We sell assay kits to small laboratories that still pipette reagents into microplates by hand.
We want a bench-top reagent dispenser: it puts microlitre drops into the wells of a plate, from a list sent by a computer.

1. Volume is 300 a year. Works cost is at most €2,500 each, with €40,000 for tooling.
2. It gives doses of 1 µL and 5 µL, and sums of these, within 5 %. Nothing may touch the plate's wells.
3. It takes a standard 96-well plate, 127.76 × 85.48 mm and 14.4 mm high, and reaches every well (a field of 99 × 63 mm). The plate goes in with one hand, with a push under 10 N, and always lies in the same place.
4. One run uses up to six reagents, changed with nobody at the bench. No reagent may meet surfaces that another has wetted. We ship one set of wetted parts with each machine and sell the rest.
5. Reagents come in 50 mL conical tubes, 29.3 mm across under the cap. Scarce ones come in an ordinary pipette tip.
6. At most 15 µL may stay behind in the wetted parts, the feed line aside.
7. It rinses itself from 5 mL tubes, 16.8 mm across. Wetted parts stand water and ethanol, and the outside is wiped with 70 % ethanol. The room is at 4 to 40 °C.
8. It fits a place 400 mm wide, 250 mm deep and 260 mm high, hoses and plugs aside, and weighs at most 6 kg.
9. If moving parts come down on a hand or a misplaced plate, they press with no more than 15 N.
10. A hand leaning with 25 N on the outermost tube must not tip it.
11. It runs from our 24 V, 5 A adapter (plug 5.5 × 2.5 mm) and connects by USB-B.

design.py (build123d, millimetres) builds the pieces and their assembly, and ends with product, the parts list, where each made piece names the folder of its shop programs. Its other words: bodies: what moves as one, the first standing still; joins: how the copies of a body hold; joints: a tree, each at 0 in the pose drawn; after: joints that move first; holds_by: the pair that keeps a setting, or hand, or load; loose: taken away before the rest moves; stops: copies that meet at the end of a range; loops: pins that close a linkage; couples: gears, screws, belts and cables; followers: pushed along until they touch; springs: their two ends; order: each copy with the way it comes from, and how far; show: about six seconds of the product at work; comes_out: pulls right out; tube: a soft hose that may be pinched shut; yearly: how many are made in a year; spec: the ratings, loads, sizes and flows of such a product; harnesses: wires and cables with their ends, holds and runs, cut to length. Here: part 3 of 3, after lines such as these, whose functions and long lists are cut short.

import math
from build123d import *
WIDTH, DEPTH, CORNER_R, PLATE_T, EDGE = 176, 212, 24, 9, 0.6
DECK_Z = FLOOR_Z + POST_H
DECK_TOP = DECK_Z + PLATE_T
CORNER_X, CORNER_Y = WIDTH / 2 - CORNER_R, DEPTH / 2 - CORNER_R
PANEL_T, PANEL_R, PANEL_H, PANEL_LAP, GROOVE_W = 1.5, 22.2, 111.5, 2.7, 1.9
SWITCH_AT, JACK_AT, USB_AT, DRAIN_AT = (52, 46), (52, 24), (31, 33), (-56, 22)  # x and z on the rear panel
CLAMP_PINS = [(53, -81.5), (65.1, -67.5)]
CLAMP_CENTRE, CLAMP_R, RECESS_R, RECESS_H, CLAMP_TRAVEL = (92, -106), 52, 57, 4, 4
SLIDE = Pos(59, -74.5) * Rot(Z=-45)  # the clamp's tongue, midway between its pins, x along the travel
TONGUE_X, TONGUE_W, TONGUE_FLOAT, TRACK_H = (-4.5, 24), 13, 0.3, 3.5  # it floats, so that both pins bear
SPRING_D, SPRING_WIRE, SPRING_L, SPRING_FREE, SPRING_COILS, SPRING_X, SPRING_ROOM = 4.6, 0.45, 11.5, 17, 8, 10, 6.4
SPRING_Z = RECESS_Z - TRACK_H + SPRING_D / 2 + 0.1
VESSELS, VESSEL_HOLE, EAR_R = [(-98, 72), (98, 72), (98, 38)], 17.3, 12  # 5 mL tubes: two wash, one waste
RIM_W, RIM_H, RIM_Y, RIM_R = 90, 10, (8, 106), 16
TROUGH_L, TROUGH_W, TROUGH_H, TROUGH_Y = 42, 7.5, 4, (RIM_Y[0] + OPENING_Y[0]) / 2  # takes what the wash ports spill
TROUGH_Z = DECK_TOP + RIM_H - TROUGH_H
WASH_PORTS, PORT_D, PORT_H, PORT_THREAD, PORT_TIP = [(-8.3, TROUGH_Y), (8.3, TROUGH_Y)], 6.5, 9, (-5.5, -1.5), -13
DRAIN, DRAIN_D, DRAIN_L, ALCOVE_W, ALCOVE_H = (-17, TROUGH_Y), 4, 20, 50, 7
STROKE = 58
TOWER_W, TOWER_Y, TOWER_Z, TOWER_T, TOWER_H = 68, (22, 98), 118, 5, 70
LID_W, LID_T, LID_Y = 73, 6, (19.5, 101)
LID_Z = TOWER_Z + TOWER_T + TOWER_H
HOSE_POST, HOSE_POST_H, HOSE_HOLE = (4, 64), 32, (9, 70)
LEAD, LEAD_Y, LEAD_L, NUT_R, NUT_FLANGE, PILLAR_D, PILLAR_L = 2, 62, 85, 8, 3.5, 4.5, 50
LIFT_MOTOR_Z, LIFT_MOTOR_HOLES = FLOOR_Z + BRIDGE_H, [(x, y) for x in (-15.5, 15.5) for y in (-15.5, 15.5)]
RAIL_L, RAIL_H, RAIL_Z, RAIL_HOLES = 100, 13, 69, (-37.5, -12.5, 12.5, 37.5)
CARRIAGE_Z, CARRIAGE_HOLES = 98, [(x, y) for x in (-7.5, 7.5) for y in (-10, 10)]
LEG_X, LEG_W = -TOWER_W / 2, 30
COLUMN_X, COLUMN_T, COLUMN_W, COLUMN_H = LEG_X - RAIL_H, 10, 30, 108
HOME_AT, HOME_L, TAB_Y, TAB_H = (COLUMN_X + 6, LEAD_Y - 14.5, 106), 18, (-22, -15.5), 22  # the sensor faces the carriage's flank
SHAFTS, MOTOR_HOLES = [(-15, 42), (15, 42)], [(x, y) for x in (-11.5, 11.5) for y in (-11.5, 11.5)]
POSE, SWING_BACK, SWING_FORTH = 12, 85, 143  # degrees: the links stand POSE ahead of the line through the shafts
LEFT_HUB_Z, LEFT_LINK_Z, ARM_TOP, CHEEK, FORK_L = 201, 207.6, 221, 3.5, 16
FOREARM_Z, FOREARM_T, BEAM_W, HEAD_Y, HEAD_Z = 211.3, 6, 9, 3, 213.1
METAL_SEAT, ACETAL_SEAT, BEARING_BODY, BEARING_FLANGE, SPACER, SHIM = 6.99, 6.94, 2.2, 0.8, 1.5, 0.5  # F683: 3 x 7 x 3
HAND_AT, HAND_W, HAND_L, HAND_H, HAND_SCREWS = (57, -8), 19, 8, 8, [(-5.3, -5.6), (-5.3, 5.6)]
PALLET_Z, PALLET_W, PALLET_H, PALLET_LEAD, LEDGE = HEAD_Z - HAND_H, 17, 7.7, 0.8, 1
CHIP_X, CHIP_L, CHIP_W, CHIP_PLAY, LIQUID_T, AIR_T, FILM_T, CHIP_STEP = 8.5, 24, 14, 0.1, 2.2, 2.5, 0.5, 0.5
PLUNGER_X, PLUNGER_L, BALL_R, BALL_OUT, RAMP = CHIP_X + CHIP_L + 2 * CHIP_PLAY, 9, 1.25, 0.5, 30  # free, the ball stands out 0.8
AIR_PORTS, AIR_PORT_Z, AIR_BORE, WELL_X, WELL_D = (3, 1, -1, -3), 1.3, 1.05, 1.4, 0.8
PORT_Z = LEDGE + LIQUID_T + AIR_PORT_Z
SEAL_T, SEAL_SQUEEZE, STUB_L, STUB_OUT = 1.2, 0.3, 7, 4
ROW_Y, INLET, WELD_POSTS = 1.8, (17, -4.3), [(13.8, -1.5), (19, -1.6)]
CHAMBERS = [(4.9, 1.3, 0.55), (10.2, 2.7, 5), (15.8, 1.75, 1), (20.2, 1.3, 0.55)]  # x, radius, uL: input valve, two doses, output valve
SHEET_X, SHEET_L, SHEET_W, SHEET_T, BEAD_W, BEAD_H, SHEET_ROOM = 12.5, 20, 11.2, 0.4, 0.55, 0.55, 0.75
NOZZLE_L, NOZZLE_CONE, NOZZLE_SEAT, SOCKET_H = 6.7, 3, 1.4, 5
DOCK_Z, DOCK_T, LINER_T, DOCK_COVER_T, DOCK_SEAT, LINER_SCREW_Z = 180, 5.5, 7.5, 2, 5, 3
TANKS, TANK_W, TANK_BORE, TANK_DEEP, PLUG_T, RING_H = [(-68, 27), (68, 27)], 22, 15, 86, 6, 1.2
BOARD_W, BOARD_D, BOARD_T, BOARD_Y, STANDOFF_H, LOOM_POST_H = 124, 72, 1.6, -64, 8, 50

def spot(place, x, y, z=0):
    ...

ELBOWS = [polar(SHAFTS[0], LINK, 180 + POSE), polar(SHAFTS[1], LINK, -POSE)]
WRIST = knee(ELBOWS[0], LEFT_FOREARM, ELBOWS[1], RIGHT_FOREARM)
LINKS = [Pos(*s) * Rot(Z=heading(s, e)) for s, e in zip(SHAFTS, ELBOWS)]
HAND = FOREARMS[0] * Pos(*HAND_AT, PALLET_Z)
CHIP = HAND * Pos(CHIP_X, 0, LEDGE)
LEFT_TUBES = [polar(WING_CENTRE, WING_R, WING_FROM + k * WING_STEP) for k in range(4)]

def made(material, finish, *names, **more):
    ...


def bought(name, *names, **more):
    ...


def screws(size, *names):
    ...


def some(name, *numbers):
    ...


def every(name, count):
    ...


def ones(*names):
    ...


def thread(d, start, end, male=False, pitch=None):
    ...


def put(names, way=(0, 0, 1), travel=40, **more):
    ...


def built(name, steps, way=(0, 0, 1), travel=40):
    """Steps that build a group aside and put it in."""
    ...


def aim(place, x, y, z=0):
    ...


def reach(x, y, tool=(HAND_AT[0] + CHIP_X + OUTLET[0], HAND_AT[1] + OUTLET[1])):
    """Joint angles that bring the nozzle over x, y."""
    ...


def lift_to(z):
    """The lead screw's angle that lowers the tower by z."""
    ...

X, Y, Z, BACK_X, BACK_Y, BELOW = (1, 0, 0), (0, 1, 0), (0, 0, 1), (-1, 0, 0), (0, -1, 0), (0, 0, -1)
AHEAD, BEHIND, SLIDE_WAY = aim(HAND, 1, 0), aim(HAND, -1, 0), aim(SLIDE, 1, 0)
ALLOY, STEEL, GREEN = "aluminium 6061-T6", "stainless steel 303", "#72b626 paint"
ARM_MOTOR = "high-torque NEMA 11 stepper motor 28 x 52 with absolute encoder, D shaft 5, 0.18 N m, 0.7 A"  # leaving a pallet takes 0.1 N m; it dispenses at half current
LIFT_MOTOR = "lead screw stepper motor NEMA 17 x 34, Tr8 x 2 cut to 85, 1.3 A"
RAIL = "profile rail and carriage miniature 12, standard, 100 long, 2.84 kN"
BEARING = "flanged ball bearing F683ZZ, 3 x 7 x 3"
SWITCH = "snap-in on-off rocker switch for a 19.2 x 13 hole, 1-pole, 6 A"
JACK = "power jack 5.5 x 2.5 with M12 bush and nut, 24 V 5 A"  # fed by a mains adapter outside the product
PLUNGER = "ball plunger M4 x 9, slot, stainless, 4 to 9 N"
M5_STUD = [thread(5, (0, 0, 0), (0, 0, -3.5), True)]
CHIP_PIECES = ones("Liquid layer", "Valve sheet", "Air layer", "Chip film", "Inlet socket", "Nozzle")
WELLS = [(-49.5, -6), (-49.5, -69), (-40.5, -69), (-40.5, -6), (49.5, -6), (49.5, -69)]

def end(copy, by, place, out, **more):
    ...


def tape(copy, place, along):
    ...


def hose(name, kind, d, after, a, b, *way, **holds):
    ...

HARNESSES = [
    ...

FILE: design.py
    hose("Drain hose", "clear silicone hose 5x3", 5, "Deck screw-1", end("Drain stub-1", "fitting", (*DRAIN, TROUGH_Z - DRAIN_L), BELOW),
         end("Drain grommet-1", "open", (DRAIN_AT[0], DEPTH / 2 + 2, DRAIN_AT[1]), BACK_Y), 125, (-22, 13, 98), (-42, 17, 76), (-48, 32, 60), (-57, 42.5, 50), "column", 50,
         column=tape("Lift column-1", (COLUMN_X - COLUMN_T - 2.7, LEAD_Y, 36), (0, 2, -1))),  # it falls all the way, and goes on to a waste bottle
    hose("Reagent hose", "clear FEP hose 1x0.5", 1, "Tube cap-1", end("Reagent tube-1", "open", (*LEFT_TUBES[1], DOCK_Z - 100), Z, body="tube"),
         end("Inlet socket-1", "fitting", spot(CHIP, *INLET, LIQUID_T + AIR_T + FILM_T + SOCKET_H), Z), 110, "cap", 330, (-140, -60, 245), (-85, -95, 250), (-25, -60, 255),
         cap={"by": "Tube cap-1", "at": (*LEFT_TUBES[1], DOCK_Z + 10.75), "along": Z}),
]

product = {
    "name": "Microplate reagent dispenser",
    "yearly": 300,
    "pieces": {
        **made(ALLOY, "nickel", "Base", "Deck", "Plate clamp", "Left bracket", "Right bracket", "Left dock plate", "Right dock plate", "Left wing",
               "Right wing", "Tower front", "Left link", "Right link", "Left forearm", "Hand", "Pallet"),
        **made(ALLOY, "nickel", "Rim", threads=[thread(4, (*p, 0), (*p, RIM_H - TROUGH_H)) for p in WASH_PORTS]),
        **made(ALLOY, "nickel", "Tower lid", threads=[thread(4, (*HOSE_POST, 0), (*HOSE_POST, LID_T))]),
        **made("aluminium 6063-T6", "nickel", "Corner post"),
        **made(ALLOY, "aluminium", "Lift column", "Tower leg", "Tower floor", "Cover block", "Manifold"),
        **made(ALLOY, "aluminium", "Air tank", threads=[thread(16, (0, 0, RING_H), (0, 0, 10))]),
        **made(ALLOY, "aluminium", "Tank plug", threads=[thread(16, (0, 0, PLUG_T + RING_H + 1.9), (0, 0, PLUG_T + 8), True)]),
        **made(ALLOY, "#33332f paint", "Stop strip"),
        **made("aluminium 5052-H32", GREEN, "Front panel", "Side panel", "Rear panel", "Tower cover"),
        **made("aluminium 5052-H32", "aluminium", "Motor bridge"),
        **made("stainless steel 304", "polished stainless steel", "Left dock cover", "Right dock cover", "Clamp spring", "Hose stub", "Air tube", "Drain stub"),
        **made(STEEL, "polished stainless steel", "Plate pin", "Pivot spacer", "Pivot shim"),
        **made(STEEL, "polished stainless steel", "Hose post", threads=[thread(4, (0, 0, -5.5), (0, 0, -1.5), True)]),
        **made("acetal (POM)", "white plastic", "Left dock liner", "Right dock liner", "Tube insert", "Insert plug"),
        **made("acetal (POM)", "black plastic", "Right forearm"),
        **made("PVDF", "white plastic", "Wash port", threads=[thread(4, *[(0, 0, z) for z in PORT_THREAD], True)]),
        **made("PP medical", "clear", "Liquid layer", "Air layer", "Chip film", "Nozzle"),
        **made("PP medical", "green plastic", "Inlet socket"),
        **made("silicone", "white rubber", "Valve sheet", "Port seal"),
        **made("FR4", "green", "Board"),
        **screws("ISO10642 M4x16", "Base screw", "Deck screw", "Bracket screw", "Dock screw"),
        **screws("ISO10642 M4x10", "Wing screw"),
        **screws("ISO4762 M3x6", "Plug screw"),
        **screws("ISO4762 M3x8", "Rail screw", "Bridge screw", "Carriage screw", "Pump screw"),
        **screws("ISO4762 M3x14", "Rim screw"),
        **screws("ISO4762 M3x20", "Left elbow screw"),
        **screws("ISO7380 M3x6", "Clamp screw", "Lift motor screw", "Strip screw", "Board screw", "USB screw"),
        **screws("ISO7380 M3x10", "Wrist screw"),
        **screws("ISO7380 M3x16", "Right elbow screw"),
        **screws("ISO4762 M2.5x10", "Floor screw", "Lid screw"),
        **screws("ISO4762 M2.5x5", "Arm motor screw"),
        **screws("ISO7380 M2.5x5", "Cover screw"),
        **screws("ISO4762 M2x8", "Valve screw", "Hand screw", "Block screw"),
        **screws("ISO4762 M2x12", "Liner screw"),
        **screws("ISO4026 M3x4", "Set screw"),
        **screws("ISO4035 M5x0.5", "Sensor nut"),
        **screws("ISO4032 M3", "Left elbow nut", "Right elbow nut", "Pillar nut"),
        **screws("ISO7089 M3", "Clamp washer"),
        **screws("ISO2338 3x8", "Liner dowel"),
        **bought("hardened dowel pin 3 m6 x 12, stainless, ISO 8734", "Left stop pin", material="stainless steel 420", finish="ground steel"),
        **bought("hardened dowel pin 3 m6 x 20, stainless, ISO 8734", "Right stop pin", material="stainless steel 420", finish="ground steel"),
        **bought("FOOT 12x3", "Foot"),
        **bought("MAGNET 2x3", "Magnet"),  # N45
        **bought("ORING 16x1.5", "Tank O-ring"),
        **bought("rubber grommet for an 8 mm hole, 8 x 5, 1.5 mm panel", "Drain grommet", material="rubber", finish="black rubber", grams=0.5, flexible=True),
        **bought("round steel pillar 4.5 x 50, with a stud M3 x 8", "Nut pillar", material=STEEL, finish="stainless steel", threads=[thread(3, (0, 0, 0), (0, 0, -8), True)]),
        **{name: {"bought": f"brass board pillar M3 x {h}, hexagon 5.5, with a stud 6 long", "material": "brass", "finish": "brass",
                  "threads": [thread(3, (0, 0, 0), (0, 0, -6), True), thread(3, (0, 0, h), (0, 0, h - 6))]} for name, h in (("Standoff", STANDOFF_H), ("Loom post", LOOM_POST_H))},
        **bought(BEARING, "Outer ring", "Inner ring", material="stainless steel 440C", finish="ground steel"),
        **bought(ARM_MOTOR, "Arm motor", material="laminated steel", finish="black paint", grams=215, threads=[thread(2.5, (*p, 0), (*p, -2.5)) for p in MOTOR_HOLES]),
        **bought(ARM_MOTOR, "Motor shaft", material=STEEL, finish="ground steel", grams=4),
        **bought(LIFT_MOTOR, "Lift motor", material="laminated steel", finish="black paint", grams=214, threads=[thread(3, (*p, 0), (*p, -4.5)) for p in LIFT_MOTOR_HOLES]),
        **bought(LIFT_MOTOR, "Lead screw", material="stainless steel 304", finish="rolled steel", grams=30, threads=[thread(8, (0, 0, 11), (0, 0, LEAD_L + 8), True, LEAD)]),
        **bought(LIFT_MOTOR, "Lead nut", material="brass", finish="brass", grams=14, threads=[thread(8, (0, 0, -NUT_FLANGE), (0, 0, 11.5), pitch=LEAD)]),
        **bought(RAIL, "Rail", material="bearing steel", finish="ground steel", grams=65),
        **bought(RAIL, "Carriage", material="bearing steel", finish="ground steel", grams=34, threads=[thread(3, (*p, RAIL_H), (*p, RAIL_H - 3.5)) for p in CARRIAGE_HOLES]),
        **bought("inductive sensor M5 x 18, range 1.5, NPN, 24 V, with leads", "Home sensor", material=STEEL, finish="stainless steel", grams=4, threads=[thread(5, (0, 0, 0), (0, 0, HOME_L), True, 0.5)]),
        **bought("3/2 solenoid valve 10 mm, manifold mount with gasket, 24 V 1 W, with a JST PH socket", "Valve", material="PBT", finish="black plastic", grams=11),
        **bought("diaphragm air pump 24 V 4 W, +1.2 / -0.7 bar, with filter, rubber mounts and leads", "Air pump", material="PPS", finish="black plastic", grams=65),
        **bought("solenoid micro pump for liquids, 20 uL a stroke, 24 V 3 W, with leads", "Wash pump", material="PPS", finish="black plastic", grams=45),
        **bought("pressure transducer M5, -1 to 2 bar, 5 V, with gasket and leads", "Pressure sensor", material=STEEL, finish="stainless steel", grams=9, threads=M5_STUD),
        **bought("barb fitting M5 with gasket, hose 3 x 2", "Barb", material="brass", finish="nickel", threads=M5_STUD),
        **bought("swivel elbow barb fitting M5 with gasket, hose 3 x 2", "Elbow", material="brass", finish="nickel", threads=M5_STUD),
        **bought(SWITCH, "Switch housing", "Switch rocker", material="pa66", finish="black plastic"),
        **bought(JACK, "Power socket", material="pa6, glass-filled", finish="black plastic", threads=[thread(12, (0, 0, 0), (0, 0, -14), True, 1)]),
        **bought(JACK, "Power socket nut", material="brass", finish="nickel", threads=[thread(12, (0, 0, 0), (0, 0, 3), pitch=1)]),
        **bought("USB-B panel socket with lead", "USB socket", material="PVC", finish="black plastic", threads=[thread(3, (0, y, 0), (0, y, -6)) for y in (-14.5, 14.5)]),
        **bought(PLUNGER, "Plunger body", material=STEEL, finish="stainless steel", threads=[thread(4, (0, 0, 0), (0, 0, -PLUNGER_L), True)]),
        **bought(PLUNGER, "Plunger ball", material="stainless steel 440C", finish="ground steel"),
        **bought("snap-in nylon cable bush for a 7 mm hole in a 6 mm plate", "Hose bush", material="PA6", finish="white plastic"),
        **bought("solvent inlet filter 8 x 10, barb for hose 3 x 2", "Sinker", material="PTFE", finish="white plastic"),
        **bought("conical tube 5 mL", "Vessel", material="PP", finish="clear"),
        **bought("conical tube 50 mL with two-port cap", "Reagent tube", material="PP", finish="clear", prop=True),
        **bought("conical tube 50 mL with two-port cap", "Tube cap", material="HDPE", finish="#17452f plastic", prop=True),
    },
    "bodies": {
        "frame": [],
        "lead screw": ["Lead screw-1"],
        "nut": ones("Lead nut", "Nut pillar", "Pillar nut"),
        "tower": ones("Carriage", "Tower leg", "Tower floor", "Tower front", "Stop strip", "Tower cover", "Tower lid", "Hose post", "Hose bush", "Manifold")
        + [n for name, count in (("Cover block", 2), ("Block screw", 2), ("Carriage screw", 4), ("Floor screw", 6), ("Strip screw", 2), ("Cover screw", 4), ("Lid screw", 4), ("Arm motor", 2),
                                 ("Arm motor screw", 8), ("Valve", 4), ("Valve screw", 8), ("Hose stub", 4), ("Elbow", 2)) for n in every(name, count)],
        "left link": ones("Motor shaft", "Left link", "Set screw", "Left stop pin") + some("Outer ring", 1, 2),
        "right link": ones("Right link", "Right stop pin", "Right elbow screw", "Right elbow nut") + ["Motor shaft-2", "Set screw-2"] + some("Inner ring", 3, 4) + some("Pivot spacer", 2, 3),
        "left forearm": ones("Left forearm", "Left elbow screw", "Left elbow nut", "Pivot shim", "Wrist screw", "Hand", "Port seal") + some("Inner ring", 1, 2, 5) + some("Pivot spacer", 1, 4, 5, 6, 7)
        + every("Hand screw", 2) + every("Air tube", 4) + every("Magnet", 2),
        "right forearm": ["Right forearm-1"] + some("Outer ring", 3, 4, 5),
        "pallet": ones("Pallet", "Plunger body") + some("Magnet", 3, 4),
        "ball": ["Plunger ball-1"],
        "chip": CHIP_PIECES,
        "clamp": ones("Plate clamp") + some("Plate pin", 4, 5),
        "rocker": ["Switch rocker-1"],
        "tube": ones("Reagent tube", "Tube cap"),
        "waste vessel": ["Vessel-3"],
    },

    "joins": [
        *[[n, "Base-1", "glue"] for n in every("Foot", 4)],
        *[[n, "Deck-1", "press"] for n in every("Plate pin", 3)],
        *[[n, "Plate clamp-1", "press"] for n in some("Plate pin", 4, 5)],
        *[[n, "Deck-1", "rests"] for n in every("Vessel", 2)],
        *[[f"Sinker-{k}", f"Vessel-{k}", "rests"] for k in (1, 2)],
        *[[n, "Left link-1", "press"] for n in some("Outer ring", 1, 2) + ["Left stop pin-1"]],
        *[[n, "Right forearm-1", "press"] for n in some("Outer ring", 3, 4, 5)],
        *[[n, "Manifold-1", "glue"] for n in every("Hose stub", 4)],
        *[[n, "Hand-1", "glue"] for n in every("Air tube", 4) + every("Magnet", 2)],
        *[["Port seal-1", n, "press"] for n in every("Air tube", 4)],
        *[[f"Liner dowel-{k}", f"{side} dock plate-1", "press"] for k, side in enumerate(("Left", "Left", "Right", "Right"), 1)],
        ["Drain stub-1", "Rim-1", "glue"], ["Drain grommet-1", "Rear panel-1", "snap"],
        *[[n, "Pallet-1", "glue"] for n in some("Magnet", 3, 4)],
        ["Right stop pin-1", "Right link-1", "press"], ["Hose bush-1", "Tower lid-1", "snap"],
        ["Tube insert-1", "Left wing-1", "rests"], ["Insert plug-1", "Tube insert-1", "rests"],
        # The chip's polypropylene pieces are laser welded
        ["Air layer-1", "Liquid layer-1", "weld"], ["Chip film-1", "Air layer-1", "weld"], ["Inlet socket-1", "Air layer-1", "weld"],
        ["Nozzle-1", "Liquid layer-1", "weld"], ["Switch housing-1", "Rear panel-1", "snap"],
    ],
    "joints": [
        {"name": "lead screw", "type": "hinge", "on": "frame", "moves": "lead screw", "at": (0, LEAD_Y, LIFT_MOTOR_Z), "axis": Z, "range": [0, 360 * STROKE / LEAD]},
        {"name": "nut", "type": "slide", "on": "frame", "moves": "nut", "at": (0, LEAD_Y, TOWER_Z), "axis": Z, "range": [-STROKE, 0]},
        {"name": "lift", "type": "slide", "on": "frame", "moves": "tower", "at": (LEG_X, LEAD_Y, CARRIAGE_Z), "axis": Z, "range": [-STROKE, 0]},
        {"name": "left", "type": "hinge", "on": "tower", "moves": "left link", "at": (*SHAFTS[0], LID_Z), "axis": Z, "range": [-SWING_BACK, SWING_FORTH]},
        {"name": "right", "type": "hinge", "on": "tower", "moves": "right link", "at": (*SHAFTS[1], LID_Z), "axis": Z, "range": [-SWING_FORTH, SWING_BACK]},
        {"name": "left elbow", "type": "hinge", "on": "left link", "moves": "left forearm", "at": (*ELBOWS[0], FOREARM_Z + 3), "axis": Z},
        {"name": "right elbow", "type": "hinge", "on": "right link", "moves": "right forearm", "at": (*ELBOWS[1], ARM_TOP - BEARING_BODY), "axis": Z},
        {"name": "pallet", "type": "slide", "on": "left forearm", "moves": "pallet", "at": spot(HAND, 0, 0, PORT_Z), "axis": AHEAD, "range": [0, 36], "comes_out": True,
         "holds_by": ["Magnet-3", "Magnet-1"]},
        {"name": "chip", "type": "slide", "on": "pallet", "moves": "chip", "at": spot(CHIP, CHIP_L / 2, 0), "axis": Z, "range": [0, 7], "comes_out": True,
         "after": {"pallet": 36}, "holds_by": ["Plunger ball-1", "Air layer-1"]},
        {"name": "ball", "type": "slide", "on": "pallet", "moves": "ball", "at": spot(CHIP, CHIP_L, 0, PORT_Z - LEDGE), "axis": AHEAD, "range": [BALL_OUT - 0.8, BALL_OUT]},
        {"name": "clamp", "type": "slide", "on": "frame", "moves": "clamp", "at": spot(SLIDE, sum(TONGUE_X) / 2, 0, SPRING_Z), "axis": SLIDE_WAY, "range": [0, CLAMP_TRAVEL]},
        {"name": "switch", "type": "hinge", "on": "frame", "moves": "rocker", "at": (SWITCH_AT[0], CORNER_Y + PANEL_R + 1, SWITCH_AT[1]), "axis": X, "range": [0, 20]},
        {"name": "tube", "type": "slide", "on": "frame", "moves": "tube", "at": (*LEFT_TUBES[1], DOCK_Z), "axis": Z, "range": [0, 105], "loose": True},
        {"name": "waste vessel", "type": "slide", "on": "frame", "moves": "waste vessel", "at": (*VESSELS[2], DECK_TOP), "axis": Z, "range": [0, 58], "loose": True},
    ],
    "loops": [{"between": ["right forearm", "left forearm"], "at": (*WRIST, ARM_TOP - 1), "axis": Z}],
    "couples": [{"follows": "nut", "drive": "lead screw", "ratio": -LEAD / 360, "between": ["Lead nut-1", "Lead screw-1"]}],
    "followers": [{"joint": "lift", "between": ["Tower floor-1", "Lead nut-1"], "toward": -1}, {"joint": "ball", "between": ["Plunger ball-1", "Air layer-1"], "toward": -1}],
    "stops": [
        {"joint": "lift", "at": 0, "between": ["Stop strip-1", "Deck-1"]},
        {"joint": "lift", "at": -STROKE, "between": ["Tower leg-1", "Base-1"]},
        # A link reaches its stop only while the other one follows; alone it meets its forearm sooner
        *[{"joint": "left", "at": a, "between": ["Left stop pin-1", "Tower lid-1"]} for a in (-SWING_BACK, SWING_FORTH)],
        *[{"joint": "right", "at": a, "between": ["Right stop pin-1", "Tower lid-1"]} for a in (-SWING_FORTH, SWING_BACK)],
        *[{"joint": "clamp", "at": s, "between": ["Plate clamp-1", "Deck-1"]} for s in (0, CLAMP_TRAVEL)],
    ],
    "springs": [{"copy": "Clamp spring-1", "from": ["clamp", spot(SLIDE, SPRING_X, 0, SPRING_Z)], "to": ["frame", spot(SLIDE, SPRING_X + SPRING_L, 0, SPRING_Z)]}],
    "harnesses": HARNESSES,
    "order": [
        put("Base-1"), put(every("Foot", 4), BELOW),
        *built("column", [put("Lift column-1"), put(ones("Rail", "Carriage"), X), put(some("Rail screw", 3, 4), X),
                          put(every("Rail screw", 2), X, aside={"Carriage-1": (0, 0, -STROKE)}), put("Home sensor-1", BACK_Y), put("Sensor nut-1", BACK_Y)]),
        put(some("Base screw", 7, 8), BELOW),
        *built("lift drive", [put(ones("Lift motor", "Lead screw", "Lead nut")), put("Motor bridge-1", travel=125), put(every("Lift motor screw", 4)),
                              put("Nut pillar-1"), put("Pillar nut-1", BELOW, 10)]),
        put(every("Bridge screw", 4), travel=130),
        put(every("Air pump", 2) + every("Wash pump", 2)), put(every("Pump screw", 8)),
        put(every("Standoff", 5)), put("Board-1"), put(every("Board screw", 4) + ["Loom post-1"]),
        *[step for k in (1, 2) for step in built(f"tank {k}", [
            put(f"Air tank-{k}"), put(f"Tank O-ring-{k}", BELOW), put(f"Tank plug-{k}", BELOW), put(f"Barb-{k}", Y), put([f"Elbow-{k + 2}", f"Pressure sensor-{k}"], BACK_Y)], travel=125)],
        put(some("Base screw", 5, 6), BELOW),
        *built("tower", [
            put("Tower floor-1"), put("Tower leg-1", BELOW), put(every("Floor screw", 2)), put("Tower front-1"),
            put(every("Cover block", 2), Y), put(every("Block screw", 2), BACK_Y),
            *built("valve block", [put("Manifold-1"), put(every("Valve", 4), BACK_X), put(every("Valve screw", 8), BACK_X), put(every("Hose stub", 4), X)]),
            put(some("Floor screw", 3, 4, 5, 6), BELOW), put(every("Elbow", 2), BELOW),
            *built("lid", [put("Tower lid-1"), put(some("Arm motor", 1) + some("Motor shaft", 1), BELOW), put(some("Arm motor", 2) + some("Motor shaft", 2), BELOW),
                           put(every("Arm motor screw", 8)), put(ones("Hose post", "Hose bush"))], travel=80),
            put(every("Lid screw", 4)), put("Stop strip-1", BACK_Y), put(every("Strip screw", 2), BACK_Y)], travel=100),
        put(every("Carriage screw", 4), X, 130),
        *built("rear", [put("Rear panel-1"), put(ones("Switch housing", "Switch rocker"), Y), put("Power socket-1", Y), put("Power socket nut-1", BACK_Y),
                        put("USB socket-1", BACK_Y), put(every("USB screw", 2), Y), put("Drain grommet-1", Y), put("Corner post-1", X), put("Corner post-2", BACK_X)], Y),
        put(every("Base screw", 2), BELOW),
        *built("deck", [put("Deck-1"), put(every("Plate pin", 3)), put("Rim-1"), put(every("Rim screw", 4), BELOW), put(every("Wash port", 2) + ["Drain stub-1"]),
                        put("Clamp spring-1"), *built("clamp", [put("Plate clamp-1"), put(some("Plate pin", 4, 5))]), put("Clamp washer-1"), put("Clamp screw-1")], travel=115),
        put(some("Deck screw", 1, 2, 4, 5)), put(every("Vessel", 3), travel=70), put(every("Sinker", 2), travel=70),
        put(every("Side panel", 2), BACK_Y, 200),
        *built("front", [put("Front panel-1"), put("Corner post-3", BACK_X), put("Corner post-4", X)], BACK_Y),
        put(some("Base screw", 3, 4), BELOW), put("Deck screw-3"),
        *built("left arm", [
            put("Left link-1"), put("Left stop pin-1", BELOW),
            *built("forearm", [put("Left forearm-1"), *built("hand", [put("Hand-1"), put(every("Air tube", 4), BEHIND), put(every("Magnet", 2) + ["Port seal-1"], AHEAD)], BELOW),
                               put(every("Hand screw", 2))], AHEAD, 100),
            put("Pivot spacer-5"), put("Pivot spacer-6", BELOW), put(["Outer ring-1", "Inner ring-1"]), put(["Outer ring-2", "Inner ring-2"], BELOW),
            put("Pivot spacer-1"), put("Left elbow screw-1"), put("Pivot shim-1", BELOW), put("Left elbow nut-1", BELOW)]),
        put("Set screw-1", aim(LINKS[0], -1, 0), 8), put("Pivot spacer-7"),
        *built("right arm", [
            put("Right forearm-1"), put(["Outer ring-3", "Inner ring-3"]), put(["Outer ring-4", "Inner ring-4"], BELOW), put(["Outer ring-5", "Inner ring-5"]),
            put("Pivot spacer-3", BELOW), put("Right elbow screw-1", BELOW), put("Pivot spacer-2"), put("Right link-1"), put("Right elbow nut-1"), put("Right stop pin-1", BELOW)]),
        put("Set screw-2", aim(LINKS[1], -1, 0), 8), put("Pivot spacer-4"), put("Wrist screw-1"),
        put("Tower cover-1", Y, 90), put("Cover screw-1", BACK_X), put("Cover screw-2", X), put(some("Cover screw", 3, 4), Y),
        put(ones("Left bracket", "Right bracket")), put(every("Bracket screw", 4), BELOW),
        *[step for side, liner, pair in (("Left", (1, 2, 3), (1, 2)), ("Right", (4, 5), (3, 4))) for step in built(f"{side} docks", [
            put(f"{side} dock plate-1"), put(some("Liner dowel", *pair)), put(f"{side} dock liner-1"), put(f"{side} dock cover-1"), put(some("Liner screw", *liner), BELOW),
            put(f"{side} wing-1", BELOW), put(some("Wing screw", *pair), BELOW)], BACK_X if side == "Left" else X, 80)],
        put(every("Dock screw", 4)),
        *built("pallet", [
            put("Pallet-1"), put(some("Magnet", 3, 4), BEHIND),
            *built("chip", [put("Liquid layer-1"), put("Valve sheet-1"), put("Air layer-1"), put("Chip film-1"), put("Inlet socket-1"), put("Nozzle-1", BELOW)]),
            put(ones("Plunger body", "Plunger ball"), AHEAD)], AHEAD, 50),
        put(ones("Reagent tube", "Tube cap"), travel=120),
        *built("insert", [put("Tube insert-1"), put("Insert plug-1"), put("Plug screw-1")]),
    ],
    "spec": {
        "size": [344, 215, 232], "grams": 5000, "volts": 24, "watts": 50, "range_c": [4, 40],
        "mates": [["Deck-1", "SBS nest"], ["Deck-1", "tube 5 hole"], ["Left wing-1", "tube 50 hole"]],
        "wetted": ones("Reagent tube", "Inlet socket", "Liquid layer", "Valve sheet", "Nozzle", "Wash port"), "meets": ["water", "ethanol"],
        "work": [{"drive": "lead screw", "by": "motor", "out": "lift", "travel": STROKE, "newtons": 15, "rated": 45}],  # downward only the tower's weight presses
        "loads": [{"on": "Left wing-1", "newtons": 3}, {"on": "Right wing-1", "newtons": 1.5}, {"in": "Air tank-2", "bar": 1}],
        "flows": [
            {"of": "air", "bar": 1, "in": spot(HAND, -HAND_L - STUB_OUT + 1, AIR_PORTS[0], PORT_Z), "out": spot(CHIP, CHAMBERS[1][0], ROW_Y, LIQUID_T + SHEET_T + 0.4), "bore": 0.45},
            {"of": "water", "bar": 0.3, "in": (*WASH_PORTS[0], TROUGH_Z + PORT_TIP + 1), "out": (*WASH_PORTS[0], TROUGH_Z + PORT_H - 1), "bore": 1},
        ],
        "acts": [
            {"act": "key press", "joint": "switch", "from": 0, "to": 20, "grip": "Switch rocker-1", "at": (SWITCH_AT[0], CORNER_Y + PANEL_R + 4.5, SWITCH_AT[1] + 6), "hold": "Base-1",
             "by": ["the switch's own snap spring"], "curve": [[0, 1], [8, 4], [11, -1], [19, -1], [20, 4]], "source": "worked"},
            {"act": "pull the pallet off the hand", "joint": "pallet", "from": 0, "to": 36, "grip": "Pallet-1", "at": spot(HAND, 22, -PALLET_W / 2, 3), "hold": "Hand-1",
             "by": ["Magnet-3", "Magnet-4"], "curve": [[0, 1.3], [0.3, 1.6], [1, 0.65], [2, 0.25], [5, 0.1], [36, 0.1]], "source": "worked"},
            {"act": "pull the chip out of its pallet", "joint": "chip", "from": 0, "to": 7, "grip": "Inlet socket-1", "at": spot(CHIP, *INLET, 8), "hold": "Pallet-1",
             "by": [["Plunger ball-1", "Air layer-1"], "the plunger's own spring"], "curve": [[0, 6.4], [0.3, 7.4], [0.9, 3.1], [3.1, 3.1], [3.6, 0.1], [7, 0.1]], "source": "worked"},
            {"act": "tip on", "mate": "tip 200", "grip": "Inlet socket-1", "at": spot(CHIP, *INLET, 10), "hold": "Pallet-1", "by": ["the tip's point wedges in the socket"],
             "curve": [[0, 0], [5.5, 0.5], [6.5, 6]], "source": "worked"},
            {"act": "tube from hole", "joint": "tube", "from": 0, "to": 105, "grip": "Tube cap-1", "at": (*LEFT_TUBES[1], DOCK_Z + 6), "hold": "Base-1", "by": ["weight"],
             "curve": [[0, 0.15], [105, 0.15]], "source": "worked"},
            {"act": "plate in nest", "joint": "clamp", "from": 0, "to": CLAMP_TRAVEL, "grip": "Plate pin-4", "at": (*CLAMP_PINS[0], DECK_TOP + 2.5), "hold": "Base-1",
             "by": ["Clamp spring-1"], "curve": [[0, 5], [CLAMP_TRAVEL, 8.5]], "source": "worked"},
            {"act": "empty the waste vessel", "joint": "waste vessel", "from": 0, "to": 58, "grip": "Vessel-3", "at": (*VESSELS[2], DECK_Z - 20), "hold": "Base-1", "by": ["weight"],
             "curve": [[0, 0.03], [58, 0.03]], "source": "worked"},
        ],
    },
    "show": [
        {"move": reach(*WELLS[0]), "seconds": 0.6}, {"move": lift_to(STROKE - 6), "seconds": 1},
        *[{"move": reach(*well), "seconds": 0.6} for well in WELLS[1:]],
        {"move": lift_to(0), "seconds": 4}, {"move": {"left": 0, "right": 0}, "seconds": 0.6},
    ],
}
